Teams that plan the clearing of a damaged reactor must first see inside its containment vessel. The only way in is a straight guide pipe; beyond it the floor is steel grating, dark and dripping wet. They need a remotely driven, shape-changing inspection crawler, slim enough for the pipe and then broad enough to stand, drive and turn on the grating.

It may leave the pipe hanging on its cable and must take its working shape there. The operator has to see ahead in the pipe and on the floor, and read dose rate and temperature. No one can go in after it, so with any one drive dead it must still come back through the pipe, pulled by the cable. Afterwards it is washed down with water.

| Item | Target or limit |
|---|---|
| Guide pipe | 100 mm bore |
| Grating | openings 25 x 90 mm, pitch about 30 x 100 mm |
| Working size | up to 330 mm wide; up to 160 mm high at any camera angle |
| Mass without cable | up to 12 kg |
| Thrust on the grating | 100 N |
| Driving speed | at least 40 mm/s |
| Camera view | at least 30° up and 40° down |
| Cable | 12 mm thick, 40 m long; pull up to 1000 N |
| Power at the robot | 24 V, 47 W |
| Total dose | 1000 Gy |
| Volume | 4 a year |
| Build cost | about 60,000 euros each, tools included |

## Design

**What the pipe and the grating demand**

1. **The pipe sets the cross-section.** A 25 mm belt lying in a 100 mm bore puts the pipe's axis √(50² − 12.5²) = 48.4 mm above the belt's ground line, and the roof at 98.4 mm. I round the covers at 35 mm radius about a centre 60 mm up. Their top is at 95 mm, which leaves 3.4 mm.

2. **The grating sets the track's length.** A 25 mm belt could drop into a 25 mm slot, so its ground run must bridge the 90 mm length. It is 118 mm, from first roller to sprocket.

3. **Hanging sets the folding torque.** With one crawler on the cable, the swivel lifts the other, already folded (about 4 kg at 220 mm), and the middle (about 1.8 kg at 110 mm): 10.5 N m.

**Two crawlers on a link**

4. **In line for the pipe, side by side for the floor.** One body with tracks that spread on arms would carry both tracks abreast in the pipe. Each is 55 mm wide over its frames, so two need 110 mm. I hang one crawler on each end of a link, with upright swivel axes 220 mm apart. Contact length over gauge is then 118/220 = 0.54, so it can skid-steer.

5. **Both tails fold backwards.** Folded opposite ways, one tail would stand beside the camera and block part of its view. The cable leaves the right tail, and a pipe camera looks out of the left one.

6. **The camera stands 27 mm off centre.** It is 110 mm long and must turn 90° to lie along the pipe. Stowed, it spans 56 mm left to 54 mm right of centre, between risers 71 mm out. On a central axis its tail would reach 83 mm and hit one.

**Folding a hanging robot, and letting go**

7. **A worm drives each swivel.** A 19 mm gearmotor gives 1.6 N m, so it needs another stage, and a spur stage would need a brake. A single-start worm with a 30-tooth, module 1 wheel fits at 21 mm centres. At the current limit the motor gives 1.17 N m; x 30 x 0.43 efficiency is 15 N m, or 12 to 17 as friction varies. The worm's thrust, 15 N m / 15 mm = 1.0 kN, goes through a pinned collar into one of two thrust bearings, not into the motor.

8. **Brass dowels are the release.** A dead motor would leave the robot locked too wide for the pipe. Two 2.5 mm dowels hold each wheel to the link and shear at 2 x 4.9 mm² x 235 N/mm² x 9.5 mm = 22 N m. With friction I expect about 27 N m. The pipe's rim should meet the link 33 to 49 mm from the axis, so 550 to 820 N on the cable folds it. A single-face friction clutch of 12 mm mean radius would need some 15 kN of clamping at friction 0.15.

**Tracks with no room inside**

9. **The motors lie above the belt.** Between the guide rollers' flanges and the belt's upper run 14.4 mm is free, and the track motor is 22 mm thick. Both of a crawler's motors lie in one bored stainless block under the cover. Mitre gears, a cross shaft and 17-34-28 spur gears in the outer frame bring the drive down to the sprocket.

10. **Lugs find the gaps.** They stand 4 mm high at 25.5 mm pitch against the grating's 30 mm. When it drives across those bars, successive lugs shift by 4.5 mm and never all stand on them.

| Axis | Needs | Has, rated |
|---|---|---|
| Track | 50 N x 18.9 mm = 0.95 N m | 1.4 N m; 2.1 peak |
| Swivel | 10.5 N m | 13 N m; 15 peak |
| Pan, robot on its side | 0.73 kg at about 17 mm: 0.12 N m | 1 N m |
| Tilt | 0.46 kg at about 27 mm: 0.12 N m | 0.5 N m |

Sprocket and cross shaft run in flanged 6 x 13 x 5 bearings. The camera's worms each have two flanged bearings of their own. The pan worm can't reach the pan axis, so a small cluster gear passes its motion to a sector under the yoke.

**Radiation and water**

11. **No electronics that can stay outside.** Motor drivers, camera electronics and supply sit at the cable's far end. Seven microswitches replace encoders. Belt and O-rings are EPDM, motors are sealed behind caps, and the camera is closed by an O-ring and sealant.

12. **Stainless steel and brass.** Both stand washing, and the 12 kg limit allows them. Link, frames, motor blocks and camera body are 304; most turned steel pieces 303; gear shafts and swivel worms hardened 420; bushes and rollers phosphor bronze; covers and side plates brass.

**Four a year**

13. **Cut from stock.** The cost aim rules out casting patterns and press dies. Blocks are milled, round pieces turned, sheet lasered and bent. The covers are pressed over a simple former. Only the belt needs a mould, so both crawlers use the same belt. Swivel wheels and mitre gears are stock items, reworked.

14. **Bevels come with the milling.** A 3 mm bevel along the side plates' lower edges raises their gap to the pipe from 0.2 to 2.2 mm.

**Bought parts**
- Six brushed gearmotors, two worm wheels, four mitre gears, 24 bearings and seven switches.
- CCD head, pipe camera, ion chamber, thermocouple and 20 LEDs.
- Cable end with a steel flange rated 1 kN, sockets, plugs, O-rings and fasteners.

**Leads**
- The left crawler's trunks cross the link in a shut brass duct under the pan gears.
- At each swivel the leads bow past the axis, with slack for the fold.
- Plugs are keyed differently by kind, so none fits another kind's socket.

**Assembly**
1. Press bearings, gear pin and both gear shafts into the bare outer frame; add sprocket, axles and the belt with its rollers.
2. Screw on the loaded motor block, slide on the inner frame and tension the belt.
3. Build the nose with bush, pivot, wheel and worm, and screw it on from below.
4. Fit idler gear, lid, tail, sensors and side plates.
5. Lay the leads on the link and close the duct; fit yoke, camera and pan drive.
6. Join the crawlers to the link, set the strikers, plug in and fit the covers.

**Service**
- All the frames' dowels are in the outer frame, so the inner one slides off for a belt change.
- The swivel wheels are wearing parts, loaded far above a continuous rating for a few folds per mission.
- Yoke, cheeks and tilt housing are reamed together and replaced as a set.

**Check against the brief**

| Target | Verdict |
|---|---|
| 100 mm pipe | Metal clears by 2.2 mm at the side plates and 3.4 mm at the covers. The soft camera harness and tilt lead arch to about 101 mm and are pressed down by the roof at 98.4 mm: they must be laid lower before release, then tested in the pipe |
| Grating | Not yet met: the 118 mm run always reaches a cross bar, but can stand on one alone and dip into a slot. The belt must become wider than the slot, or its run 190 mm long, so that it always reaches two, and then be tested. With the lugs sunk, only 5 mm stays under the link, 4 mm under the frames and 0.6 mm under the guide rollers' flanges |
| Working size | Met: 293 of 330 mm over the cover screws; about 138 of 160 mm high with the camera fully down |
| 12 kg | Met: 2 x 4 kg + 1.8 kg, about 10 kg |
| 100 N thrust | Drives give 2 x 1.4 N m / 18.9 mm = 148 N, but the robot weighs only 98 N, so wet rubber alone can't pass on 100 N: the lugs must hook on the bars. Their hold is still to be worked out, and the lugs reshaped if it falls short; traction to be tested |
| 40 mm/s | Met: 150°/s at 18.9 mm is 50 mm/s |
| View | Met: 35° up for 30°, 45° down for 40° |
| Cable, 1000 N | The upper two of four M3 tail screws share 870 N, 86 N/mm² each; even the softest A2 grade yields at 210. Nose and swivel pivot, which take the pull when a dead swivel is folded, are not worked out yet and must be. The anchor has no margin over its rating: to be proof-pulled |
| 24 V, 47 W | Met on nominal figures, with nothing to spare: tracks, pan and tilt at their current limits take 1.77 A x 24 V = 42.5 W, lamps 1.9 W and cameras 2.5 W, together 46.9 W. The limits must be set low enough that even with their scatter the sum stays within 47 W; the swivels run only when the tracks stand |
| Return with a dead drive | Swivel, and a track that drags: to be tested. Pan and tilt: missed. They have no release, and a camera stuck across the link blocks the pipe. Before the drawings are released, each axis needs a slipping clutch that lets the pipe's rim push the camera into line without lifting the harness further into the roof, and the link needs a ramp that raises the low tail of a camera stuck looking up before it jams against the pan drive. The model still lacks both the clutches and the ramp. To be proved by pulls into the pipe with the pan dead, and with the tilt dead at either end |
| Folding as it hangs | 12 N m at the worst friction against 10.5 N m: to be tested |
| Dose rate, temperature | Met: ion chamber to 1000 Sv/h and thermocouple at the left tail |
| 1000 Gy, dripping water, washing | To be tested |
| Cost | Not costed, and to be before release; stock gears, one belt mould and no castings serve it |

One more trade-off: the swivel worms lock only while friction stays above about 0.08, so the grease must not be changed freely, and the chosen one must still be shown to hold a half-folded crawler as it hangs.

design.py (build123d, millimetres) builds the pieces and their assembly, and ends with product, the parts list, where each made piece names the folder of its shop programs. Its other words: bodies: what moves as one, the first standing still; joins: how the copies of a body hold; joints: a tree, each at 0 in the pose drawn; stops: copies that meet at the end of a range; couples: gears, screws, belts and cables; followers: pushed along until they touch; cables: drawn only; order: each copy with the way it comes from, and how far; show: about six seconds of the product at work; yearly: how many are made in a year; spec: the ratings, loads, sizes and flows of such a product; drives: what moves each axis; tools: tool points with their payload; tolerances: datums, sizes and fits that matter, by piece. Part 1 of 5:

FILE: design.py
"""Shape-changing survey crawler for a reactor's containment vessel, in its U shape.

Two tracked crawlers swing on the ends of a link that carries a pan and tilt camera.
On a crawler, u runs outward from its swivel axis; y runs aft and z up, as on the whole robot.
"""

from functools import cache
from math import acos, atan, atan2, cos, degrees, hypot, pi, radians, sin, sqrt, tan

from build123d import *


RIGHT, LEFT = 1, -1
SIDES = (RIGHT, LEFT)
X, Y, Z = Vector(1, 0, 0), Vector(0, 1, 0), Vector(0, 0, 1)
PITCH = {1.6: 0.35, 2: 0.4, 2.5: 0.45, 3: 0.5, 4: 0.7}  # ISO 261 coarse
CLEARANCE = {1.6: 1.8, 2: 2.4, 2.5: 2.9, 3: 3.4, 4: 4.5}  # ISO 273
COUNTERBORE = {2: 4.2, 2.5: 5, 3: 6, 4: 8}
LEAD_IN = 0.3
PLAY = 0.04  # off a shaft that runs in a reamed hole
SLIP = 0.02  # off a shaft that is pushed into one
TIGHT = 0.03  # on a shaft that is pressed into one
DOWEL_SLOT = 0.6  # the second dowel of a pair lies in a slot, so much longer than wide, that points at the first
GROMMET_HOLE = 3.5
SQUARE, SQUARE_CORNER, SQUARE_DEPTH = 6.4, 1.6, 2.4  # the link's pockets, in which the three pivots can't turn with their screws
PIPE_BEVEL = 3  # keeps the lower edges of link, frames and side plates off the wall of a 100 pipe

# ---- Link
SWIVEL_X = 110
FLOOR_LOW, FLOOR_TOP = 10, 14.5
RISER_IN, RISER_OUT, HEAD_OUT = 71, 77.5, 80.5
HEAD_LOW, PLATE_LOW, PLATE_TOP, PLATE_END = 46, 74.5, 80, 127
LINK_FRONT, LINK_REAR, FLOOR_FRONT, PLATE_REAR = -21, 29, -6, 8
RISER_RAKE = 20  # of the risers' front edge, from upright
HEAD_BEVEL, HEAD_ROUND = 12, 1.5
NOTCH_HALF, NOTCH_Y = 16.5, 3.5
BELLY_LOW, BELLY_HALF, BELLY_RAMP = 9, 14, 5  # makes up for the notch
RISER_HOLE = (7, 54)
STOP_SEAT_Y, STOP_TOP, STOP_END = -16, 64, 88.5
STOP_SCREW_X, STOP_SCREW_Z = 76, (52, 60)

# ---- Cable clamps, guards and strikers
THIN, STRIP = 0.8, 2  # brass and stainless sheet
CLAMP_X = {RIGHT: (78.5, 105), LEFT: (-100, -79)}
CLAMP_ROOM = {RIGHT: (-9.5, 5, 8.5), LEFT: (-5, 3, 5)}  # from y, to y, height
CLAMP_FRONT = -18.5
CLAMP_SCREWS = {RIGHT: [(84.5 + 6 * k, -13.8) for k in range(4)], LEFT: [(-97 + 5 * k, -13) for k in range(4)]}
GUARD_X, GUARD_FRONT, GUARD_Z = 66.5, 18, (24, 66)
GUARD_SCREW_X, GUARD_SCREW_Z = 74.2, (30, 60)
BRIDGE_X, BRIDGE_FRONT, BRIDGE_POSTS = (-57, 60), 16, [(-37, -16.5, 22), (45, 60, 20.5)]  # from x, to x, top
DUCT_Y, DUCT_HEIGHT, DUCT_BACK, DUCT_HANG = (20.1, LINK_REAR + 0.05), 2.8, 1.5, 2  # the leads' room under it, and its rear wall
BRIDGE_SCREWS = [(x, 18) for x in (-34, -24.5, 48.5, 56.5)]
STRIKER_Z, STRIKER_LENGTH = 66.8, 4
STRIKER_X, STRIKER_SCREWS = 112, [(107, 77), (113.7, 77)]
LEFT_STRIKER_TURN, LEFT_STRIKER_REACH = -26, 24
LEFT_STRIKER_SCREWS = [(-3, -14.5), (3, -14.5)]
STRIKER_SET = 0.6  # slots under the screws' heads let a striker be set so far each way
SWITCH_LENGTH, SWITCH_THICK, SWITCH_HEIGHT = 13, 6, 13
SWITCH_HOLES, BUTTON_OFF = [(-3.25, -7), (3.25, -7)], 3
BUTTON_UP, BUTTON_TRAVEL = 2.8, 2  # it switches after 0.5
# a swivel's button stays on its striker's flank: it switches at 89 degrees, and is pressed by 0.7 on the stop
SWITCH_U, SWITCH_TOP, SWITCH_Y = 22.5, 62.5, {RIGHT: 6.7, LEFT: 17.3}
FLOOR_SWITCH, SWITCH_PLATE = (46.3, -8.5), 2.5
SWITCH_PLATE_SCREWS = [(53, 5), (53, 13)]
# home switches report the working pose; a swivel's stands on a post behind the wheel, and meets a pin in the link 1.7 degrees before its stop
HOME_PIN, HOME_PIN_U, HOME_PIN_Y, HOME_Y, HOME_Z, HOME_PRESSED = (3, 22), -8, 4, 24, (PLATE_LOW + PLATE_TOP) / 2, 1.2
HOME_U = HOME_PIN_U + HOME_PIN[0] / 2 + BUTTON_UP - HOME_PRESSED
HOME_SCREWS = [(HOME_U - down, HOME_Z - BUTTON_OFF + along) for along, down in SWITCH_HOLES]  # (u, z)
HOME_POST = (8, 6)

# ---- Track
BELT_WIDTH, BELT_PITCH, BELT_TEETH, BELT_LUGS = 25, 7, 51, 14
BELT_BACK, BELT_LAND, BELT_TOOTH, LUG_HEIGHT = 1.4, 0.4, 2.2, 4  # from the cords, but the lugs from the belt's back
CORD_WIDTH = 22
FIRST_LUG = 201  # along the cords, from under the sprocket
ROLLER_D, GUIDE_D, ROLLER_Y = 16, 22, (-1, 31, 60, 89)
ROLLER_CORD = ROLLER_D / 2 + BELT_TOOTH
CORD_Z = LUG_HEIGHT + BELT_BACK
ROLLER_Z = CORD_Z + ROLLER_CORD
IDLER = (-10, 33)
SPROCKET_TEETH = 17
SPROCKET_CORD = SPROCKET_TEETH * BELT_PITCH / (2 * pi)
SPROCKET = (117.4, CORD_Z + SPROCKET_CORD)

# ---- Track drive
SPUR_MODULE, OUTPUT_TEETH, IDLER_TEETH, PINION_TEETH = 0.8, 28, 34, 17
SPUR_U, TRAIN_SLOPE = (20, 26), 72
GEAR_PIN, CROSS_SHAFT = [
    (SPROCKET[0] + reach * cos(radians(TRAIN_SLOPE)), SPROCKET[1] + reach * sin(radians(TRAIN_SLOPE)))
    for reach in (SPUR_MODULE * (OUTPUT_TEETH + IDLER_TEETH) / 2, SPUR_MODULE * (OUTPUT_TEETH + 2 * IDLER_TEETH + PINION_TEETH) / 2)
]
MITRE_TEETH, MITRE_BACK, MITRE_SCREW, MITRE_RELIEF = 20, 16, 2.6, 0.5
MOTOR_U, MOTOR_Z = 2.5, CROSS_SHAFT[1]
BEARING_BORE, BEARING_D, BEARING_WIDTH = 6, 13, 5  # 686
BEARING_SEAT = BEARING_D - 0.01  # M7
FLAT = 0.5  # depth of the flats under set screws

# ---- Side frames and side plates
FRAME_IN, FRAME_OUT, FRAME_LOW, FRAME_TOP = 14.5, 27.5, 8, 39
FRAME_FRONT, FRAME_REAR, FRAME_BEVEL = -19, 152, 5.5
FRAME_NOSE_Z, FRAME_CHIN = 28, -7.5
EAR_FRONT, EAR_TOP, GEAR_POCKET = 108.5, 78, 19.5
SLOT_Y, SLOT_FLOOR, TENSION_U = (-15.5, -5.5), 21.5, 18.3  # takes up 3.7 of belt, and gives 2 to fit it
BOLT_U, NOSE_BOLTS, BLOCK_BOLTS, BOLT_SEAT = 19, (8, 22), (48.5, 98), 16
NOSE_DOWELS, BLOCK_DOWELS = (15, 28.5), (86, 58)  # all in the outer frame, so that the inner one slides off
FRAME_DOWEL_D, FRAME_DOWEL_DEPTH = 4, 5
TAIL_BOLT_U, TAIL_BOLT_Z = 21, (45, 72)
LID_FRONT, LID_LOW, LID_THICK, LID_SCREWS = 101.5, 10.5, 1, [(120, 72), (146.5, 58)]
SIDE_PLATE_OUT, SIDE_PLATE_LOW, SIDE_PLATE_BEVEL, SIDE_PLATE_REAR = 34, 12, 2, 140
LONG_PLATE = dict(front=-13, screws=(-3.5, 134.5), cover=(42, 92, 132))
SHORT_PLATE = dict(front=42, screws=(54, 134.5), cover=(62, 92, 132))
OUTER, INNER, PLATE_SCREW_Z = 1, -1, 23
FLUSH_SCREW, FLUSH_SEAT, FLUSH_HEAD = (31, 20.5), 8, 7.5  # in the long plate; DIN 963 M4
SIDE_PLATES = {(RIGHT, OUTER): LONG_PLATE, (RIGHT, INNER): SHORT_PLATE, (LEFT, OUTER): SHORT_PLATE, (LEFT, INNER): SHORT_PLATE}
HOLE_PITCH, HOLE_ROWS = 10, ((2, 18), (7, 25), (2, 32))  # first y, z

# ---- Swivel
SWIVEL_MODULE, SWIVEL_TEETH, WORM_PITCH_D, WHEEL_FACE, WHEEL_D = 1, 30, 12, 10, 33
WORM_U, WORM_Z, WORM_FRONT, WORM_THREAD = -(SWIVEL_MODULE * SWIVEL_TEETH + WORM_PITCH_D) / 2, 66, -7, 14
WORM_JOURNAL, NEEDLE_D, NEEDLE_WIDTHS = 8, 12, (10, 8)  # HK0810 in front, HK0808 behind
NEEDLE_SEAT = NEEDLE_D - 0.02  # N6
THRUST_D, THRUST_WIDTH, END_FLOAT = 14, 4, 0.1  # F8-14M
WORM_COLLAR, WORM_PIN, WORM_PIN_HOLE = (13, 4), (2, 12), 2.05
# the boss is two ears, each with a cup; between them the collar lies between both thrust bearings
BOSS_FRONT, BOSS_R, WHEEL_ROOM = 10, 8, 0.5
BOSS_GAP = [BOSS_FRONT + NEEDLE_WIDTHS[0] + along for along in (0, 2 * THRUST_WIDTH + WORM_COLLAR[1] + END_FLOAT)]
BOSS_Y, COLLAR_Y = (BOSS_FRONT, BOSS_GAP[1] + NEEDLE_WIDTHS[1]), sum(BOSS_GAP) / 2
TANG, FINE_TANG = (3, 4.5), (1.5, 2.6)  # a motor's shaft across its two flats, and the depth of the slot for it
STUD_CLIP = (3.2, 7.3, 0.6)  # DIN 6799: groove, outside, thickness
DECK_LOW, DECK_TOP, NOSE_FRONT, NOSE_REAR, NOSE_CHIN = 50.5, 58.5, -21, BOSS_Y[1], 44.5
TUNNEL_HALF, TUNNEL_BLEND, DECK_BEVEL = FRAME_IN - 0.4, 2, 0.6
PAD_U, PAD_FRONT = HEAD_OUT - SWIVEL_X, 18  # in the U shape this pad on the nose's flank lies on the link's head
NOSE_STOP_U, NOSE_STOP_Y, NOSE_STOP_SCREWS = 15.5, (-21.5, -12), [(20, 48), (20, 55)]
PLINTH_D, PLINTH_TOP = 27, 60.7
TURRET_D, TURRET_TOP = 19, 68  # carries the bush up inside the wheel, past the worm's height
BUSH_SEAT, PIVOT_TOP, WHEEL_DOWEL, WHEEL_DOWEL_D = 54.5, PLATE_LOW + SQUARE_DEPTH, 9.5, 2.5
WHEEL_DOWEL_HOLE = 2.55  # in the wheel, so that both dowels go in and both bear; the pivot's screw clamps the play
SWIVEL_FLOAT = 0.1  # over the turret and under the bush's flange; both together exceed what nose, bush and pivot scatter
RING_GROOVE, RING_WIRE, RING_Z, RING_ROOM = 7.2, 0.8, 73.15, 10.4  # DIN 7993 A8: it keeps pivot and wheel on the nose

# ---- Motor block and tail
BLOCK_Y, BLOCK_R, BLOCK_TOP, BLOCK_WALL = (45, 108), 33.5, 81, 2.5
SNOUT_D, SNOUT_END = 25, CROSS_SHAFT[0] - MITRE_BACK - 0.3  # brings the track motor's face to 10 from the middle of its mitre's teeth
TRACK_MOTOR = dict(d=22, length=57, shaft=6, reach=12, pilot=12, screws=[(9, 90 + 120 * k) for k in range(3)])
SWIVEL_MOTOR = dict(d=19, length=50, shaft=5, reach=6, pilot=10, screws=[(7.5, 120 * k) for k in range(3)])
TILT_MOTOR = dict(d=13, length=42, shaft=3, reach=2.3, pilot=0, screws=[])
PAN_MOTOR = TILT_MOTOR | dict(length=34)
MOTOR_ROOM, CAP_SCREW, CAP_GROOVE, CAP_RING, CAP_DEPTH, CAP_LIP = 0.5, 2.4, 0.6, 6.5, 9, 1.5
MOUTH_ROOM, MOUTH_DEPTH, MOUTH_CONE = 1.5, 3.8, 30  # an O-ring passes the set screw's hole untouched, and a cone squeezes it
GEAR_GUARD_SCREWS, GEAR_GUARD_REAR = [(-13, 96), (-13, 104)], 137
CLIP_SCREW, CLIP_REACH, CLIP_D, CLIP_BAND = (17.5, 66), 8, 8.5, 0.5
CLIP_U, CLIP_Z = CLIP_SCREW[0] - CLIP_REACH, BLOCK_TOP + CLIP_BAND + CLIP_D / 2
TAIL_REAR, TAIL_LOW, TAIL_TOP, TAIL_Z, TAIL_BORE = 168, 40, 82, 68.5, 20
TAIL_SCREW_Y, TONGUE_TOP = 160, 55

# ---- Sensors, which hang behind the left sprocket with nothing under them
SENSOR_Y = FRAME_REAR - CLIP_BAND - CLIP_D / 2
DOSIMETER_U, DOSIMETER_LOW, DOSIMETER_CLIP, DOSIMETER_SOCKET = 8.5, 30, 45, 86.5
PROBE_U, PROBE_LENGTH, PROBE_HEAD = -8, 28, 3

# ---- Plugs and sockets
# a plug's nose is a sleeve with two keys, the second so many degrees from the first: no plug goes into another kind's socket
HARNESS_PLUG, TRUNK_PLUG = dict(d=13, pin=10, length=26, key=60), dict(d=11, pin=8.5, length=22, key=90)
DRIVE_PLUG, TRIAX_PLUG = dict(d=8, pin=6.4, length=20, key=120), dict(d=7, pin=4.4, length=20, key=180)
CAMERA_PLUG, PROBE_PLUG = dict(d=7, pin=5.4, length=20, key=150), dict(d=7, pin=5.4, length=20, key=75)
PLUG_DEPTH, PLUG_SHELL, PLUG_KEY = 4, 0.7, (0.5, 1)
SOCKET_FRONT, SOCKET_SCREWS, BOOT_NOSE = 144, [(-11.5, 58.5), (11.5, 58.5)], (14, 4)
SPLICE_HALF, SPLICE_Y, SPLICE_FOOT, SPLICE_SCREWS = 17.5, (70, 85), 4, [(-11, 77.5), (12.5, 77.5)]
SOCKETS = {  # (plug, u, y, z, the way that it faces); each grip is open from above, with 9 or more to its neighbours
    RIGHT: {"harness": (HARNESS_PLUG, 0, SOCKET_FRONT, 87, -1), "drive": (DRIVE_PLUG, -19.5, SOCKET_FRONT, 82.3, -1), "dose": (TRIAX_PLUG, 20.5, SOCKET_FRONT, 82, -1)},
    LEFT: {
        "trunk": (TRUNK_PLUG, 7.5, SPLICE_Y[0], 87, -1), "drive": (DRIVE_PLUG, -12, SPLICE_Y[0], 86, -1),
        "camera": (CAMERA_PLUG, 4, SPLICE_Y[1], 87.5, 1), "heat": (PROBE_PLUG, -12, SPLICE_Y[1], 87.5, 1),
        "dose": (TRIAX_PLUG, DOSIMETER_U, SENSOR_Y - CLIP_D / 2, DOSIMETER_SOCKET, -1),
    },
}

# ---- Covers
COVER_R, COVER_Z, COVER_WALL, COVER_LOW = 35, 60, 1, 28.5
COVER_FRONT, COVER_REAR = {RIGHT: 26, LEFT: 38}, {RIGHT: 162, LEFT: 170}
LIP_R, LIP_ANGLE, LIP_REACH = 9, 40, 6
COVER_NOTCH = [(-33.5, 44, 1), (-29.5, 37, 3)]  # seen from above
COVER_HOLES = (62, 72, 82, 102, 112, 122)

# ---- Tether
POST_REAR, POST_LOW, POST_TOP, POST_LEG = 190, 22, 77, 17
POST_RAMP = 30  # under the legs: it leads them over a pipe's rim
BRACKET_REAR, BRACKET_HALF, BRACKET_Z = 234, 26, (49.5, 67.5)
BRACKET_WINDOW, BRACKET_BOLTS = (204, 229, 53.5, 62), [(-19, 58), (19, 58)]
SADDLE_Y, SADDLE_SCREW_U, SADDLE_SCREW_Y, SADDLE_FOOT = (207, 225), 17, (211.5, 220.5), 3
BOOT_D, BOOT_END, WRAP_END, BOOT_TIES = 21, 242, 322, (176, 185)
ANCHOR_D, ANCHOR_THICK = 27, 3  # the flange on which the tether's aramid ends

# ---- Camera pan
CAMERA_X, PAN_Y = 27, 11
FINE_MODULE, FINE_WORM_D, FINE_WORM_THREAD, FINE_WORM_LENGTH, FINE_WORM_GROOVE = 0.6, 9, 11, 15, 5.3
FINE_WORM_SCREW, FINE_FACE, WORM_GAP = 13, 5, 0.4
SPINDLE_D, SPINDLE_END, NUT_HEIGHT = 4, 17.6, 1.5
# from a housing's face: each worm's spindle runs in two flanged bearings, back to back, which take its thrust off the motor
FINE_BEARING_D, FINE_BEARING_WIDTH, FINE_FLANGE, FLANGE_THICK = 9, 4, 10.3, 1  # F684
FINE_SEAT = FINE_BEARING_D - 0.01  # M7
FLANGE_PLAY = 0.15  # under the rear flange, so that the spindle's nut clamps ring on ring and not through the balls
FLANGE_ROOM, SPINDLE_COLLAR, MOTOR_SEAT, MOTOR_SCREW = 10.6, (5.4, 3.5), 12, 17
SECTOR_TEETH, CLUSTER_TEETH, TILT_TEETH = 93, 20, 25
PAN_MOTOR_Y, PAN_MOTOR_Z = 3.5, 36
PAN_BLOCK_X, PAN_FOOT_X, PAN_SLEEVE_X, PAN_SLEEVE_D, PAN_BLOCK_HALF = (-25, -15), -37, -67, 19, 10
SLEEVE_SEAT, PAN_PLATE, PAN_CAP = 16, 2, (1, 1.5)  # the cap's lip and spigot
PAN_PLATE_SCREWS, PAN_BLOCK_SCREWS, PAN_LEAD_X = [(-2, 23), (8, 23)], (-31, -20), -63.2
PAN_BLOCK_SUNK, PAN_DOWELS, MESH_ROOM = 2, [(-18, 10), (-34, 10)], 0.05  # the dowels set the worm's centre distance, which is so much over
PAN_DOWEL_D, PAN_DOWEL_DEPTH = 3, 4.2
PAN_HOME_WAY = Vector(0, 0, -1).rotate(Axis.X, 40)  # the home switch's lead goes into the sleeve from there
CLUSTER_Y = PAN_MOTOR_Y + (FINE_MODULE * CLUSTER_TEETH + FINE_WORM_D) / 2 + MESH_ROOM
CLUSTER_X = CAMERA_X - sqrt((FINE_MODULE * (SECTOR_TEETH + CLUSTER_TEETH) / 2) ** 2 - (CLUSTER_Y - PAN_Y) ** 2)
CLUSTER_Z, SECTOR_Z, SECTOR_ARC, SECTOR_HUB_TOP, SECTOR_FOOT = 18.5, 18.5, (72, 192), 26, 16
SECTOR_SCREWS, SECTOR_DOWEL = [(-14, 0), (14, 0)], (9.5, -6.5)
PAN_STRIKER = (-16.5, -15)  # from the pan axis
PAN_RANGE, PAN_OVER, PAN_STOP_R = 90, 2, 20.5  # a pin in the floor meets the ends of the sector's slot so far past the range

# ---- Yoke and camera tilt
YOKE_HALF, YOKE_Y, YOKE_LOW, YOKE_TOP, YOKE_STEP, YOKE_POST = 19.5, (0, 20), 21.5, 30.5, 27.3, 36
YOKE_SEAM, YOKE_PROUD = 10, 0.5  # from there to the right cheek the front stands proud
CHEEK, CHEEK_FRONT, CHEEK_SCREWS = 2.5, -1, [(3.5, 25), (10, 32), (16.5, 25)]
CHEEK_DOWELS, TILT_DOWELS = [(3.5, 32), (16.5, 32)], [(14, 62.3), (23, 79)]
YOKE_DOWEL_D, YOKE_DOWEL_DEPTH = 2, 3.2  # each hole is reamed through both pieces at once
TILT_Y, TILT_Z = 3.5, 56.5
TILT_DOWN, TILT_UP, TILT_STOP_X, TILT_STOP_Z = 45, 35, 11, 39  # pads on the yoke's posts end both ways, with the barrel 9 over the floor
TILT_MOTOR_X, TILT_MOTOR_Z = -3.5, TILT_Z + (FINE_MODULE * TILT_TEETH + FINE_WORM_D) / 2
TILT_BLOCK_Y, TILT_TUBE_END, TILT_FLANGE_TOP, TILT_SCREWS = (11, 34), 78, 82, [(14, 79), (29, 79)]
BEARING_BLOCK, BEARING_BLOCK_SCREWS = 5, [(2, 47.5), (8, 47.5)]
TILT_HUB_D, TILT_HUB, TILT_HUB_SCREW, TILT_LEAD_Y = 10.5, 8, 5.3, 69
# the level switch rides on the tilt wheel's hub, and leaves a flat on it as the camera comes up to level
LEVEL_X, LEVEL_FLAT, LEVEL_TURN, LEVEL_PRESSED = -10.3, 1.4, 30, 0.56
LEVEL_Y = TILT_Y + TILT_HUB_D / 2 + BUTTON_UP - 1
# the pan's home switch lies on a plate behind the left cheek, whose rear edge closes it within a degree of 0
PAN_HOME_PRESSED, PAN_HOME_LOW, PAN_HOME_PLATE_SCREWS = 0.8, BRIDGE_POSTS[0][2], [(-29, 18), (-20, 18)]
PAN_HOME = (CAMERA_X - YOKE_HALF - CHEEK / 2 - BUTTON_OFF, YOKE_Y[1] + BUTTON_UP - PAN_HOME_PRESSED, PAN_HOME_LOW + SWITCH_PLATE + SWITCH_THICK / 2)
PAN_HOME_SCREWS = [(PAN_HOME[0] + along, PAN_HOME[1] - down) for along, down in SWITCH_HOLES]
TRUNNION_PLATE, TRUNNION_SCREWS, TRUNNION_D = 3.5, [(-0.5, 51), (7.5, 51)], 5

# ---- Camera, about its middle plane
BODY_HALF, BODY_LOW, ARCH_Z, LENS_Z = 15, 48, 66, 62
FACE_Y, BODY_FRONT, COLLAR_REAR, BODY_REAR, BACK_REAR = -16, -12, -4, 43.5, 51
COLLAR, COLLAR_LOW = 1.2, 44.5
LAMP_ROOM, LAMP_FLOOR, LAMP_Y = (27, 23), -4.5, -10.2
LAMPS = [
    (way * (inner + 4 * column), LENS_Z + 4 * row)
    for way in SIDES for column in (0, 1) for row, inner in ((-2, 7), (-1, 7), (0, 7), (1, 7), (2, 6))
]
BOARD_SIZE, BOARD_THICK, BOARD_SCREWS = (26, 22), 1, [(0, 54), (0, 70)]
LAMP_PADS = [(-1.8, LENS_Z + way * 4.6) for way in SIDES]  # plus and minus
FACE_SCREW_Z, FACE_RIM, FACE_RECESS, WINDOW_D, WINDOW_THICK = 76, 1.7, 1, 8, 1
HEAD_D, HEAD_REAR, CHAMBER_D, LAMP_WAY = 17, 20, 26, (-10, 68)
BACK_SCREWS, BACK_RING = [(-12, 55), (12, 55)], 2.5
BARREL, BARREL_D, BARREL_END = (7, 70.5), 18, 94
BARREL_SCREW_Y, BARREL_SCREW_TURN = 59, 30  # from upright
OUTLET, OUTLET_D, OUTLET_END = (-7.5, 70), 10.5, 82
ELBOW_Z, ELBOW_FRONT = 84, 72


# ---------------------------------------------------------------- Features
def polar(radius, angle):
    return radius * cos(radians(angle)), radius * sin(radians(angle))


def outline(corners):
    """A face through corners (a, b), or (a, b, radius) where they are rounded."""
    ends, edges = [], []
    for before, corner, after in zip([corners[-1], *corners], corners, [*corners[1:], corners[0]]):
        here = Vector(corner[:2])
        back, on = (Vector(before[:2]) - here).normalized(), (Vector(after[:2]) - here).normalized()
        radius, half = corner[2] if len(corner) > 2 else 0, radians(back.get_angle(on)) / 2
        ends.append((here + back * (radius / tan(half)), here + on * (radius / tan(half))))
        if radius:
            edges.append(Edge.make_three_point_arc(ends[-1][0], here + (back + on).normalized() * (radius / sin(half) - radius), ends[-1][1]))
    edges += [Edge.make_line(a[1], b[0]) for a, b in zip(ends, [*ends[1:], ends[0]]) if (a[1] - b[0]).length > 1e-6]
    return Face(Wire(edges))


def frame(a0, b0, a1, b1, radius=0):
    return [(a0, b0, radius), (a1, b0, radius), (a1, b1, radius), (a0, b1, radius)]


def arch(half, low, centre, radius=0):
    """A round top about centre, on straight sides."""
    return [(-half, low, radius), (half, low, radius), (half, centre + half, half), (-half, centre + half, half)]


def both_ways(half):
    """Corners of one half, from the middle plane round to it, with their mirror image."""
    return [*half, *[(-corner[0], *corner[1:]) for corner in reversed(half)]]


def folded(line, thick, radius):
    """The section of a bent strip, which lies to the left of line."""
    ways = [(Vector(b) - Vector(a)).normalized() for a, b in zip(line, line[1:])]
    near, far = [], []
    for point, before, after in zip(line, [ways[0], *ways], [*ways, ways[-1]]):
        turn, middle = round(before.cross(after).Z, 6), (before + after).normalized()
        other = Vector(point) + Z.cross(middle) * (thick / middle.dot(after))
        near.append((*point, (radius + thick * (turn > 0)) * bool(turn)))
        far.append((other.X, other.Y, (radius + thick * (turn < 0)) * bool(turn)))
    return near + far[::-1]


def prism(along, start, end, shape, mode=Mode.ADD):
    """Extrudes corners or a face, drawn in (y, z) along X, in (x, z) along Y or in (x, y) along Z."""
    plane = Plane.YZ.offset(start) if along is X else Plane.XZ.offset(-start) if along is Y else Plane.XY.offset(start)
    with BuildSketch(plane) as section:
        add(outline(shape) if isinstance(shape, list) else shape)
    extrude(section.sketch, amount=end - start, dir=along, mode=mode)


def chamfered(section):
    """(radius, z) points of a turned section, which is given as (diameter, z) or (diameter, z, chamfer)."""
    corners, points = [Vector(corner[0] / 2, corner[1]) for corner in section], []
    for before, here, after, corner in zip([corners[-1], *corners], corners, [*corners[1:], corners[0]], section):
        points += [here + (other - here).normalized() * corner[2] for other in (before, after)] if len(corner) > 2 else [here]
    return [(point.X, point.Y) for point in points]


def symmetric(half):
    """A turned section from its upper half, which starts at the outside."""
    return [*[(d, -z, *rest) for d, z, *rest in reversed(half)], *half]


def turned(section, mode=Mode.ADD):
    """Revolves a turned section about Z."""
    with BuildSketch(Plane.XZ) as half:
        add(outline(chamfered(section)))
    revolve(half.sketch, axis=Axis.Z, mode=mode)


def holes(places, way, *steps):
    """Holes that run along way from places; steps are (diameter, depth) from the mouth down."""
    with BuildPart() as hole:
        turned([(0, steps[0][1]), *steps, *([(0, steps[-1][1])] if steps[-1][0] else [])])
    with Locations(*[Plane(Vector(place), z_dir=way) for place in places]):
        add(hole.part, mode=Mode.SUBTRACT)


def drill_point(d, depth):
    return (d, depth), (0, depth + d / 2 / tan(radians(70)))


def drilled(places, way, d, depth):
    holes(places, way, (d, 0), (d, depth))


def seats(places, way, d, depth, blind=False):
    """Reamed or bored, with a lead-in."""
    holes(places, way, (d + 2 * LEAD_IN, 0), (d, LEAD_IN), *(drill_point(d, depth) if blind else [(d, depth)]))


def dowel_seats(first, second, d, depth):
    """Upward into an underside: a reamed hole that locates, and a slot that only keeps the piece from turning."""
    seats([first], Z, d, depth, blind=True)
    with BuildSketch(Plane(Vector(second), x_dir=Vector(first) - Vector(second), z_dir=Z)) as slot:
        SlotCenterToCenter(DOWEL_SLOT, d + SLIP)
    extrude(slot.sketch, amount=depth, mode=Mode.SUBTRACT)
    chamfer(edges(Select.LAST).group_by(Axis.Z)[0], LEAD_IN)


def tapped(places, way, d, engaged):
    """Blind, for a screw that goes in so far."""
    thread, core = engaged + 1.75 * PITCH[d], d - PITCH[d]
    holes(places, way, (d, 0), (d, thread), (core, thread), *drill_point(core, thread + 1.75 * PITCH[d]))


def counterbored(places, way, d, sunk, depth):
    holes(places, way, (COUNTERBORE[d], 0), (COUNTERBORE[d], sunk), (CLEARANCE[d], sunk), (CLEARANCE[d], depth))


def countersunk(places, way, d, depth):
    holes(places, way, (2.24 * d, 0), (CLEARANCE[d], (2.24 * d - CLEARANCE[d]) / 2), (CLEARANCE[d], depth))


def shaft_flat(d, start, end, way=1, depth=FLAT):
    """A flat on the +x (or -x) side of a shaft along Z."""
    prism(Z, start, end, frame(way * (d / 2 - depth), -d, way * d, d), Mode.SUBTRACT)


def tang_slot(tang, end, way):
    """Across the end of a shaft along Z, which faces that way, for a motor's tang."""
    across, deep = tang
    low, high = sorted((end - way * deep, end + way * across))
    prism(Y, -10, 10, frame(-(across + 0.1) / 2, low, (across + 0.1) / 2, high, across / 2), Mode.SUBTRACT)


def square(over=0):
    """A pivot's pocket about Z, so much larger a side."""
    half = SQUARE / 2 + over
    return outline(frame(-half, -half, half, half, SQUARE_CORNER + over))


def square_body(*rings):
    """Through (over, z) sections."""
    return Solid.make_loft([Pos(0, 0, z) * square(over).outer_wire() for over, z in rings], ruled=True)


def square_pockets(places, way):
    pocket = square_body((LEAD_IN, 0), (0, LEAD_IN), (0, SQUARE_DEPTH))
    add([Plane(Vector(place), x_dir=X, z_dir=way) * pocket for place in places], mode=Mode.SUBTRACT)


def square_end(root, end):
    """Cuts the end of a pivot along Z to fit its pocket."""
    prism(Z, *sorted((root, end)), frame(-SQUARE, -SQUARE, SQUARE, SQUARE), Mode.SUBTRACT)
    add(square_body((-PLAY / 2, root), (-PLAY / 2, end + LEAD_IN * (1 if root > end else -1)), (-PLAY / 2 - LEAD_IN, end)))


def setting_slots(places, way):
    """For M2 screws through a strip, along x."""
    for place in places:
        with BuildSketch(Plane(Vector(place), x_dir=X, z_dir=way)) as slot:
            SlotCenterToCenter(2 * STRIKER_SET, CLEARANCE[2])
        extrude(slot.sketch, amount=STRIP, mode=Mode.SUBTRACT)


def handed(side):
    if side == LEFT:
        mirror(about=Plane.YZ, mode=Mode.REPLACE)


def tip_d(module, teeth):
    return module * (teeth + 2)


def backlash(module):
    return 0.07 * module


def flank(module, teeth):
    """(radius, half a tooth's angle) up a 20 degree involute flank."""
    pitch, involute = module * teeth / 2, lambda angle: tan(angle) - angle
    base, root, tip = pitch * cos(radians(20)), pitch - 1.25 * module, pitch + module
    half = lambda r: degrees((pi * module / 2 - backlash(module)) / (2 * pitch) + involute(radians(20)) - involute(acos(min(base / r, 1))))
    start = max(base, root)
    return [(r, half(r)) for r in (root, start, (start + tip) / 2, tip)]


def gear_outline(module, teeth):
    """A gear's section, with a tooth on +x."""
    (root, at_root), *curve = flank(module, teeth)
    edges = []
    for middle in [360 * k / teeth for k in range(teeth)]:
        for way in SIDES:
            points = [polar(r, middle + way * half) for r, half in curve]
            edges.append(Edge.make_three_point_arc(*points))
            if curve[0][0] > root:
                edges.append(Edge.make_line(polar(root, middle + way * at_root), points[0]))
        edges.append(Edge.make_three_point_arc(*[polar(curve[-1][0], middle + way * curve[-1][1]) for way in (-1, 0, 1)]))
        edges.append(Edge.make_line(polar(root, middle + at_root), polar(root, middle + 360 / teeth - at_root)))
    return Face(Wire(edges))


def lead_angle(module, worm_d):
    return degrees(atan(module / worm_d))


def cut_teeth(module, teeth, start, end, helix=0):
    """Cuts the gaps into a blank about Z; a right-hand helix is in phase at mid face."""
    twist = degrees((end - start + 0.4) * tan(radians(helix)) / (module * teeth))
    ends = [Location((0, 0, z), turn) * gear_outline(module, teeth) for z, turn in ((start - 0.2, -twist), (end + 0.2, twist))]
    gear = Solid.make_loft([face.outer_wire() for face in ends], ruled=True) if helix else Solid.extrude(ends[0], Z * (end - start + 0.4))
    prism(Z, start, end, frame(-40, -40, 40, 40), Mode.SUBTRACT)
    add(gear & Pos(-40, -40, start) * Solid.make_box(80, 80, end - start))


def worm_groove(module, worm_d):
    """(root radius, width at the root) of a 40 degree worm thread; the backlash comes off the wheel."""
    return worm_d / 2 - 1.25 * module, pi * module / 2 - 2.5 * module * tan(radians(20))


def cut_thread(module, worm_d, start, end, groove):
    """Cuts a single right-hand thread about Z, whose groove crosses +x at z = groove."""
    lead, (root, narrow), deep = pi * module, worm_groove(module, worm_d), 2.5 * module
    wide = narrow + 2 * deep * tan(radians(20))
    with BuildPart() as turn:
        with BuildSketch(Plane.XZ):
            add(outline([(root, -narrow / 2), (root + deep, -wide / 2), (root + deep, wide / 2), (root, narrow / 2)]))
        sweep(path=Edge.make_helix(lead, lead, worm_d / 2), is_frenet=True)
    for k in range(int((start - groove) // lead) - 1, int((end - groove) // lead) + 2):
        add(Pos(0, 0, groove + k * lead) * turn.part, mode=Mode.SUBTRACT, clean=False)


# ---------------------------------------------------------------- Link and what is fixed to it
def raked(z):
    """y of the link's front edge at that height."""
    return FLOOR_FRONT - (z - FLOOR_LOW) * tan(radians(RISER_RAKE))


LEFT_STRIKER = Location((-SWIVEL_X, 0, 0), LEFT_STRIKER_TURN)


def make_link():
    with BuildPart() as link:
        half = [
            (RISER_OUT, FLOOR_LOW, 3), (RISER_OUT, HEAD_LOW - 5, 6.5), (HEAD_OUT, HEAD_LOW), (HEAD_OUT, PLATE_LOW, 8), (PLATE_END, PLATE_LOW),
            (PLATE_END, PLATE_TOP), (RISER_IN, PLATE_TOP, 1.5), (RISER_IN, FLOOR_TOP, 5.5),
        ]
        belly = [(CAMERA_X + x, z, radius) for x, z, radius in both_ways([(-BELLY_HALF - BELLY_RAMP, FLOOR_LOW, 12), (-BELLY_HALF, BELLY_LOW, 12)])]
        prism(Y, LINK_FRONT, LINK_REAR, both_ways(half) + belly)
        side = [
            (raked(BELLY_LOW), BELLY_LOW), (LINK_REAR - PIPE_BEVEL, BELLY_LOW), (LINK_REAR, BELLY_LOW + PIPE_BEVEL),
            (LINK_REAR, PLATE_TOP - HEAD_BEVEL), (LINK_REAR - HEAD_BEVEL, PLATE_TOP),
            (LINK_FRONT, PLATE_TOP, HEAD_ROUND), (LINK_FRONT, STOP_TOP), (STOP_SEAT_Y, STOP_TOP), (STOP_SEAT_Y, HEAD_LOW),
            (raked(HEAD_LOW), HEAD_LOW),
        ]
        prism(X, -PLATE_END, PLATE_END, side, Mode.INTERSECT)
        plan = [
            (PLATE_END - 10, LINK_FRONT - 1), (PLATE_END - 10, LINK_FRONT), (PLATE_END, -4), (PLATE_END, PLATE_REAR, 2),
            (HEAD_OUT + 14, PLATE_REAR, 8), (HEAD_OUT, LINK_REAR - 4), (HEAD_OUT, LINK_REAR),
        ]
        prism(Z, BELLY_LOW, PLATE_TOP, both_ways(plan), Mode.INTERSECT)
        # the camera looks down through a notch in the floor
        depth = NOTCH_Y - raked(FLOOR_TOP)
        radius = (NOTCH_HALF**2 + depth**2) / (2 * depth)
        drilled([(CAMERA_X, NOTCH_Y - radius, BELLY_LOW)], Z, 2 * radius, FLOOR_TOP - BELLY_LOW)
        # swivel pivots, the dowels of their wheels and the home switches' pins
        square_pockets([(side * SWIVEL_X, 0, PLATE_LOW) for side in SIDES], Z)
        countersunk([(side * SWIVEL_X, 0, PLATE_TOP) for side in SIDES], -Z, 4, PLATE_TOP - PIVOT_TOP)
        seats([(side * SWIVEL_X + way * WHEEL_DOWEL, 0, PLATE_LOW) for side in SIDES for way in SIDES], Z, WHEEL_DOWEL_D, 4, blind=True)
        seats([(side * (SWIVEL_X + HOME_PIN_U), PLATE_REAR, HOME_Z) for side in SIDES], -Y, HOME_PIN[0] - 0.02, PLATE_REAR - HOME_PIN_Y + 0.6, blind=True)
        # stops, clamps, strikers and guards
        tapped([(side * STOP_SCREW_X, STOP_SEAT_Y, z) for side in SIDES for z in STOP_SCREW_Z], Y, 3, 6)
        tapped([(x, y, PLATE_TOP) for side in SIDES for x, y in CLAMP_SCREWS[side]], -Z, 2, 3.2)
        tapped([(x, LINK_FRONT, z) for x, z in STRIKER_SCREWS], Y, 2, 3)
        tapped([(LEFT_STRIKER * Pos(x, y, PLATE_TOP)).position for x, y in LEFT_STRIKER_SCREWS], -Z, 2, 3)
        tapped([(side * GUARD_SCREW_X, LINK_REAR, z) for side in SIDES for z in GUARD_SCREW_Z], -Y, 2, 3.2)
        drilled([(-HEAD_OUT, *RISER_HOLE)], X, 2.4, HEAD_OUT - RISER_IN)
        # pan drive, switch plate and wire bridge
        floor = FLOOR_TOP - FLOOR_LOW
        square_pockets([(CAMERA_X, PAN_Y, FLOOR_TOP)], -Z)
        countersunk([(CAMERA_X, PAN_Y, BELLY_LOW)], Z, 4, FLOOR_TOP - BELLY_LOW - SQUARE_DEPTH)
        holes([(CLUSTER_X, CLUSTER_Y, FLOOR_LOW)], Z, (7.5, 0), (7.5, 1), (5, 1), (5, floor))
        seats([(CAMERA_X - PAN_STOP_R, PAN_Y, FLOOR_TOP)], -Z, 2.98, floor)
        seats([(*place, FLOOR_LOW) for place in PAN_DOWELS], Z, 2.98, floor)
        counterbored([(x, PAN_MOTOR_Y, FLOOR_LOW) for x in PAN_BLOCK_SCREWS], Z, 3, PAN_BLOCK_SUNK, floor)
        countersunk([(*place, FLOOR_LOW) for place in BRIDGE_SCREWS], Z, 2, floor)
        drilled([(x, y, FLOOR_TOP) for x, y in SWITCH_PLATE_SCREWS], -Z, 2.5, floor)
    return link.part


LINK_STOP_FRONT, LINK_STOP_SUNK = -22, 2


def link_stop(side):
    """The nose stop meets its end in the I shape."""
    with BuildPart() as stop:
        low, top = HEAD_LOW + 0.2, STOP_TOP - 0.2
        prism(Y, LINK_STOP_FRONT, STOP_SEAT_Y, [
            (RISER_IN + 0.5, low), (STOP_END, low, 1.5), (STOP_END, DECK_TOP, 1.5), (HEAD_OUT, DECK_TOP, 3.5), (HEAD_OUT, top, 1),
            (RISER_IN + 0.5, top),
        ])
        counterbored([(STOP_SCREW_X, LINK_STOP_FRONT, z) for z in STOP_SCREW_Z], Y, 3, LINK_STOP_SUNK, STOP_SEAT_Y - LINK_STOP_FRONT)
        handed(side)
    return stop.part


def make_right_link_stop():
    return link_stop(RIGHT)


def make_left_link_stop():
    return link_stop(LEFT)


def clamp_line(side):
    start, end, height = CLAMP_ROOM[side]
    return [(CLAMP_FRONT, PLATE_TOP), (start, PLATE_TOP), (start, PLATE_TOP + height), (end, PLATE_TOP + height), (end, PLATE_TOP + 0.3)]


CLAMP_CORNER, CLAMP_BEVEL = 3, {RIGHT: None, LEFT: (5, 4.5)}  # along x and y, off the front corner at the larger x


def cable_clamp(side):
    with BuildPart() as clamp:
        x0, x1 = CLAMP_X[side]
        prism(X, x0, x1, folded(clamp_line(side), THIN, THIN))
        fillet(clamp.edges().filter_by(Axis.Z).group_by(Axis.Y)[0], CLAMP_CORNER)
        if CLAMP_BEVEL[side]:
            along, back = CLAMP_BEVEL[side]
            prism(Z, PLATE_TOP, PLATE_TOP + THIN, [(x1 - along, CLAMP_FRONT), (x1, CLAMP_FRONT), (x1, CLAMP_FRONT + back)], Mode.SUBTRACT)
        drilled([(x, y, PLATE_TOP) for x, y in CLAMP_SCREWS[side]], Z, CLEARANCE[2], THIN)
    return clamp.part


def make_harness_clamp():
    return cable_clamp(RIGHT)


def make_trunk_clamp():
    return cable_clamp(LEFT)


GUARD_LINE = [(GUARD_X + THIN, GUARD_FRONT), (GUARD_X + THIN, LINK_REAR), (RISER_OUT, LINK_REAR)]


def make_riser_guard():
    """Drawn for the right riser, about its middle height; turned over, it fits the left one."""
    with BuildPart() as guard:
        half = (GUARD_Z[1] - GUARD_Z[0]) / 2
        prism(Z, -half, half, folded(GUARD_LINE, THIN, THIN))
        drilled([(GUARD_SCREW_X, LINK_REAR, z - sum(GUARD_Z) / 2) for z in GUARD_SCREW_Z], Y, CLEARANCE[2], THIN)
    return guard.part


def make_wire_bridge():
    """With the link's floor it makes a shut duct, which carries the leads under the pan gears; its rear wall lies on the link's edge."""
    with BuildPart() as bridge:
        (start, end), (front, rear), ((x0, x1, high), (x2, _, low)) = BRIDGE_X, DUCT_Y, BRIDGE_POSTS
        wall, back, roof, hem, blend = front - THIN, rear + DUCT_BACK, FLOOR_TOP + DUCT_HEIGHT, FLOOR_TOP - DUCT_HANG, 2.1
        prism(Z, hem, high, [
            (start, wall), (x0, wall, blend), (x0, BRIDGE_FRONT), (x1, BRIDGE_FRONT), (x1, wall, blend), (x2, wall, blend), (x2, BRIDGE_FRONT),
            (end, BRIDGE_FRONT), (end, back), (start, back),
        ])
        prism(Y, BRIDGE_FRONT, back, [
            (start, hem), (end, hem), (end, low), (x2, low), (x2, roof + THIN), (x1, roof + THIN), (x1, high), (x0, high), (x0, roof + THIN), (start, roof + THIN),
        ], Mode.INTERSECT)
        prism(X, start, end, [(BRIDGE_FRONT, hem), (rear, hem), (rear, roof), (front, roof), (front, FLOOR_TOP), (BRIDGE_FRONT, FLOOR_TOP)], Mode.SUBTRACT)
        tapped([(*place, FLOOR_TOP) for place in BRIDGE_SCREWS], Z, 2, 3.5)
        tapped([(*place, high) for place in PAN_HOME_PLATE_SCREWS], -Z, 2, 3.5)
    return bridge.part


def make_home_switch_plate():
    """Reaches from the wire bridge's left post, behind the cluster gear, over the sector."""
    with BuildPart() as plate:
        (x0, y0), (x1, _), (x, y, _) = *PAN_HOME_PLATE_SCREWS, PAN_HOME
        end, rear = x + SWITCH_LENGTH / 2, PAN_HOME_SCREWS[0][1] + 4
        prism(Z, PAN_HOME_LOW, PAN_HOME_LOW + SWITCH_PLATE, [
            (x0 - 4, y0 - 4, 2), (x1 + 4, y0 - 4, 2), (x1 + 4, y, 3), (end, y, 1), (end, rear, 2), (x1 + 4, rear, 10), (x0 - 4, rear - 5, 2),
        ])
        drilled([(*place, PAN_HOME_LOW) for place in PAN_HOME_PLATE_SCREWS], Z, CLEARANCE[2], SWITCH_PLATE)
        drilled([(*place, PAN_HOME_LOW) for place in PAN_HOME_SCREWS], Z, 2, SWITCH_PLATE)
    return plate.part


def make_striker_plate():
    with BuildPart() as plate:
        x0, x1, low = STRIKER_SCREWS[0][0] - 3.3, STRIKER_SCREWS[1][0] + 3.3, STRIKER_Z - 3.5
        prism(Y, LINK_FRONT - STRIP, LINK_FRONT, [
            (x0, PLATE_TOP, 0.5), (x0, PLATE_TOP - 7, 1), (STRIKER_X - 2.5, low, 2), (x1, low, 2), (x1, PLATE_TOP, 0.5),
        ])
        setting_slots([(x, LINK_FRONT, z) for x, z in STRIKER_SCREWS], -Y)
        drilled([(STRIKER_X, LINK_FRONT, STRIKER_Z)], -Y, 2, STRIP)
    return plate.part


BRACKET_LINE, STRIKER_BRACKET_WIDTH = [(-LEFT_STRIKER_REACH, STRIKER_Z - 3.5), (-LEFT_STRIKER_REACH, PLATE_TOP), (-11.5, PLATE_TOP)], 12.5


def make_striker_bracket():
    with BuildPart() as bracket:
        prism(X, -STRIKER_BRACKET_WIDTH / 2, STRIKER_BRACKET_WIDTH / 2, folded(BRACKET_LINE, STRIP, STRIP))
        setting_slots([(x, y, PLATE_TOP) for x, y in LEFT_STRIKER_SCREWS], Z)
        drilled([(0, -LEFT_STRIKER_REACH, STRIKER_Z)], -Y, 2, STRIP)
    return bracket.part


STRIKER_SECTION = [(2.2, 0), (5, 0, 0.3), (5, STRIKER_LENGTH, 0.4), (2.2, STRIKER_LENGTH)]


def make_striker():
    with BuildPart() as striker:
        turned(STRIKER_SECTION)
    return striker.part


FLOOR_SWITCH_SCREWS = [(FLOOR_SWITCH[0] - down, FLOOR_SWITCH[1] + along) for along, down in SWITCH_HOLES]


def make_switch_plate():
    with BuildPart() as plate:
        x0, rear = FLOOR_SWITCH[0] - 0.3, BRIDGE_FRONT - 0.3
        prism(Z, FLOOR_TOP, FLOOR_TOP + SWITCH_PLATE, [
            (x0, -13, 2), (x0 + 6, -18.5, 4), (65, -15, 3), (65, -2, 2), (58, 4, 2), (58, rear, 2), (x0 + 2, rear, 2), (x0, 0, 2),
        ])
        drilled([(x, y, FLOOR_TOP) for x, y in SWITCH_PLATE_SCREWS], Z, CLEARANCE[2.5], SWITCH_PLATE)
        drilled([(x, y, FLOOR_TOP) for x, y in FLOOR_SWITCH_SCREWS], Z, 2, SWITCH_PLATE)
    return plate.part

# ---------------------------------------------------------------- Swivel
WHEEL_SEAT, WHEEL_TEETH_Z = TURRET_TOP + SWIVEL_FLOAT, (WORM_Z - WHEEL_FACE / 2, WORM_Z + WHEEL_FACE / 2)
RING_SEAT, RING_SLOT = RING_Z - RING_WIRE / 2 - 0.15, [RING_Z + way * (RING_WIRE + 0.1) / 2 for way in (-1, 1)]
WHEEL_SECTION = [
    (8, WHEEL_SEAT, LEAD_IN), (TURRET_D + 0.6, WHEEL_SEAT), (TURRET_D + 0.6, WHEEL_TEETH_Z[0], LEAD_IN), (WHEEL_D, WHEEL_TEETH_Z[0]),
    (WHEEL_D, WHEEL_TEETH_Z[1]), (26, WHEEL_TEETH_Z[1]), (26, PLATE_LOW, 0.3), (RING_ROOM, PLATE_LOW), (RING_ROOM, RING_SEAT), (8, RING_SEAT),
]
WHEEL_DOWEL_LOW = PLATE_LOW - 5


def throated_gap(height):
    """The section, at that height from mid face, of the gap that the swivel worm rolls out of its wheel about +x."""
    module, centres, pitch = SWIVEL_MODULE, -WORM_U, SWIVEL_MODULE * SWIVEL_TEETH / 2
    crest = WORM_PITCH_D / 2 + 1.25 * module

    def reach(radius, way):
        angles = []
        for x, y in [polar(radius, k / 4) for k in range(-120, 121)]:
            if (out := hypot(centres - x, height)) <= crest:
                half = pi * module / 4 + backlash(module) - (out - WORM_PITCH_D / 2) * tan(radians(20))
                along = way * half + module / 2 * atan2(height, centres - x)
                angles.append(way * degrees(atan2(y, x) - (y - along) / pitch))
        return way * max(angles)

    root = centres - sqrt(crest**2 - height**2) + 0.01
    tip = min(root + 2.6 * module, WHEEL_D / 2 + 0.2)
    flanks = [[polar(radius, reach(radius, way)) for radius in [root + (tip - root) * k / 5 for k in range(6)]] for way in SIDES]
    return Pos(0, 0, WORM_Z + height) * Wire([*[Edge.make_spline(points) for points in flanks], *[Edge.make_line(*[points[k] for points in flanks]) for k in (0, -1)]])


def make_swivel_wheel():
    """Throated, so that two teeth or more bear along a line."""
    with BuildPart() as wheel:
        turned(WHEEL_SECTION)
        with Locations((0, 0, WORM_Z)):
            Torus(-WORM_U, WORM_PITCH_D / 2 - SWIVEL_MODULE, mode=Mode.SUBTRACT)
        gap = Solid.make_loft([throated_gap((WHEEL_FACE / 2 + 0.1) * k / 3) for k in range(-3, 4)])
        add([gap.rotate(Axis.Z, 360 * (k + 0.5) / SWIVEL_TEETH) for k in range(SWIVEL_TEETH)], mode=Mode.SUBTRACT)
        seats([(way * WHEEL_DOWEL, 0, PLATE_LOW) for way in SIDES], -Z, WHEEL_DOWEL_HOLE, PLATE_LOW - WHEEL_DOWEL_LOW + 0.2, blind=True)
    return wheel.part


PIVOT_HEAD, PIVOT_D = (BUSH_SEAT - 3.6, BUSH_SEAT - 1 - SWIVEL_FLOAT), 12 - PLAY - TIGHT  # the bush closes as it is pressed in
PIVOT_END, PIVOT_ROOT, PIVOT_THREAD = PIVOT_TOP - 0.2, PLATE_LOW - 0.1, 9
PIVOT_SECTION = [
    (0, PIVOT_HEAD[0]), (20, PIVOT_HEAD[0], 0.3), (20, PIVOT_HEAD[1]), (PIVOT_D, PIVOT_HEAD[1]), (PIVOT_D, WHEEL_SEAT, LEAD_IN), (8 - SLIP, WHEEL_SEAT),
    (8 - SLIP, RING_SLOT[0]), (RING_GROOVE, RING_SLOT[0]), (RING_GROOVE, RING_SLOT[1]), (8 - SLIP, RING_SLOT[1]), (8 - SLIP, PIVOT_END), (0, PIVOT_END),
]


def make_swivel_pivot():
    with BuildPart() as pivot:
        turned(PIVOT_SECTION)
        square_end(PIVOT_ROOT, PIVOT_END)
        tapped([(0, 0, PIVOT_END)], -Z, 4, PIVOT_THREAD)
    return pivot.part


BUSH_SECTION = [
    (12, BUSH_SEAT - 1, 0.5), (22, BUSH_SEAT - 1), (22, BUSH_SEAT), (15 + TIGHT, BUSH_SEAT), (15 + TIGHT, TURRET_TOP - 0.2, LEAD_IN),
    (12, TURRET_TOP - 0.2),
]


def make_swivel_bush():
    with BuildPart() as bush:
        turned(BUSH_SECTION)
    return bush.part


WORM_D, WORM_NECK = WORM_PITCH_D + 2 * SWIVEL_MODULE, 9.4
WORM_SHOULDER, WORM_LENGTH = BOSS_FRONT - 0.5 - WORM_FRONT, BLOCK_Y[0] - 0.5 - WORM_FRONT
WORM_SECTION = [
    (0, 0), (WORM_D, 0, 0.5), (WORM_D, WORM_THREAD, 0.5), (WORM_NECK, WORM_THREAD), (WORM_NECK, WORM_SHOULDER), (WORM_JOURNAL, WORM_SHOULDER),
    (WORM_JOURNAL, WORM_LENGTH, 0.7), (0, WORM_LENGTH),
]


def make_swivel_worm():
    """The motor's shaft lies in the slot at its end, behind the rear cup.

    Its journal is the needles' race, stainless for the wet: at 55 HRC the cups bear 3.5 and 2.3 kN at rest. They stand 21 apart, and take
    1.0 and 0.6 kN at the peak of 15 N m, and 1.8 and 1.0 kN when the wheel's dowels shear.
    """
    with BuildPart() as worm:
        turned(WORM_SECTION)
        holes([(0, 0, 0)], Z, (2, 0), (0, 1.7))  # centre hole
        tang_slot(TANG, WORM_LENGTH, 1)
        drilled([(0, -WORM_JOURNAL, COLLAR_Y - WORM_FRONT)], Y, WORM_PIN_HOLE, 2 * WORM_JOURNAL)
        cut_thread(SWIVEL_MODULE, WORM_PITCH_D, 0, WORM_THREAD, -WORM_FRONT)
    return worm.part


WORM_COLLAR_SECTION = symmetric([(WORM_COLLAR[0], WORM_COLLAR[1] / 2, 0.2), (WORM_JOURNAL + SLIP, WORM_COLLAR[1] / 2, LEAD_IN)])


def make_worm_collar():
    """Pinned to the worm, it takes the thrust both ways: 1.0 kN at the peak and 1.8 when the dowels shear, on a pin that bears 3.5."""
    with BuildPart() as collar:
        turned(WORM_COLLAR_SECTION)
        drilled([(0, -WORM_COLLAR[0], 0)], Y, WORM_PIN_HOLE, 2 * WORM_COLLAR[0])
    return collar.part


# ---------------------------------------------------------------- Crawler, drawn for the right side
FRAME_FLARE = degrees(atan2(FRAME_CHIN - FRAME_FRONT, FRAME_NOSE_Z - FRAME_LOW))
TRAIN = ((SPROCKET, OUTPUT_TEETH), (GEAR_PIN, IDLER_TEETH), (CROSS_SHAFT, PINION_TEETH))
DOWEL_LOW, TENSION_SEAT = FRAME_TOP - 6, FRAME_FRONT + 2
LID_U = FRAME_OUT - LID_THICK


def frame_outline(flank):
    """The outer ear passes behind the track motor's snout; the inner one leaves room behind the swivel motor."""
    ear = [(SNOUT_END + 0.5, EAR_TOP, 3), (SNOUT_END + 0.5, MOTOR_Z - 4.5, 5.5), (EAR_FRONT, MOTOR_Z - 10, 3)] if flank == OUTER else [
        (CROSS_SHAFT[0] - 10, EAR_TOP, 3), (CROSS_SHAFT[0] - 10, DECK_LOW + 3, 5.5), (EAR_FRONT, DECK_LOW + 3, 2),
    ]
    return [
        (FRAME_FRONT, FRAME_NOSE_Z), (FRAME_CHIN, FRAME_LOW, 2), (SIDE_PLATE_REAR - 10, FRAME_LOW, 4), (SIDE_PLATE_REAR + 1, 18, 4),
        (SIDE_PLATE_REAR + 1, TAIL_LOW, 5.5), (FRAME_REAR, TAIL_LOW), (FRAME_REAR, EAR_TOP), *ear, (EAR_FRONT, FRAME_TOP, 5.5),
        (FRAME_FRONT, FRAME_TOP, 3),
    ]


def pipe_bevel(u, z):
    """Along a crawler's lower outer edge."""
    prism(Y, FRAME_FRONT, FRAME_REAR, [(u - PIPE_BEVEL, z), (u, z), (u, z + PIPE_BEVEL)], Mode.SUBTRACT)


def side_frame(side, flank):
    """The outer one holds the spur gears, under a flush lid."""
    with BuildPart() as plate:
        prism(X, FRAME_IN, FRAME_OUT, frame_outline(flank))
        pipe_bevel(FRAME_OUT, FRAME_LOW)
        # the nose is bevelled, so that it slides past pipe joints
        for turn in (0, FRAME_FLARE):
            edge = Location((FRAME_OUT, FRAME_FRONT, FRAME_NOSE_Z), (turn, 0, 0))
            extrude(edge * outline([(1, -1), (1, FRAME_BEVEL + 1), (-FRAME_BEVEL - 1, -1)]), amount=30, both=True, mode=Mode.SUBTRACT)
        # idler slot and tension screw
        prism(X, FRAME_IN, SLOT_FLOOR, frame(SLOT_Y[0], IDLER[1] - 3.05, SLOT_Y[1], IDLER[1] + 3.05, 3.05), Mode.SUBTRACT)
        counterbored([(TENSION_U, FRAME_FRONT, IDLER[1])], Y, 2.5, TENSION_SEAT - FRAME_FRONT, IDLER[0] - FRAME_FRONT)
        # axles, bearings and the fixing of nose, motor block and tail
        seats([(FRAME_IN, y, ROLLER_Z) for y in ROLLER_Y], X, 5, 5, blind=True)
        seats([(FRAME_IN, *centre) for centre in (SPROCKET, CROSS_SHAFT)], X, BEARING_SEAT, FRAME_OUT - FRAME_IN)
        counterbored([(BOLT_U, y, FRAME_LOW) for y in NOSE_BOLTS + BLOCK_BOLTS], Z, 3, BOLT_SEAT - FRAME_LOW, FRAME_TOP - FRAME_LOW)
        tapped([(TAIL_BOLT_U, FRAME_REAR, z) for z in TAIL_BOLT_Z], -Y, 3, 6)
        tapped([(FRAME_OUT, y, PLATE_SCREW_Z) for y in SIDE_PLATES[side, flank]["screws"]], -X, 4, 6.7)
        if SIDE_PLATES[side, flank] is LONG_PLATE:
            tapped([(FRAME_OUT, *FLUSH_SCREW)], -X, 4, 5.8)
        if flank == OUTER:
            prism(X, LID_U, FRAME_OUT, frame(LID_FRONT, FRAME_LOW, FRAME_REAR, EAR_TOP), Mode.SUBTRACT)
            seats([(BOLT_U, y, FRAME_TOP) for y in NOSE_DOWELS + BLOCK_DOWELS], -Z, FRAME_DOWEL_D, FRAME_TOP - DOWEL_LOW + 0.7, blind=True)
            for centre, teeth in TRAIN:
                drilled([(GEAR_POCKET, *centre)], X, tip_d(SPUR_MODULE, teeth) + 1.4, FRAME_OUT - GEAR_POCKET)
            seats([(GEAR_POCKET, *GEAR_PIN)], -X, 6, GEAR_POCKET - FRAME_IN)
            tapped([(LID_U, *place) for place in LID_SCREWS], -X, 2, 3.5)
        handed(side * flank)
    return plate.part


def make_right_outer_frame():
    return side_frame(RIGHT, OUTER)


def make_left_outer_frame():
    return side_frame(LEFT, OUTER)


def make_right_inner_frame():
    return side_frame(RIGHT, INNER)


def make_left_inner_frame():
    return side_frame(LEFT, INNER)


PLATE_SCREW_SUNK, COVER_SCREW_Z = 1.2, 35
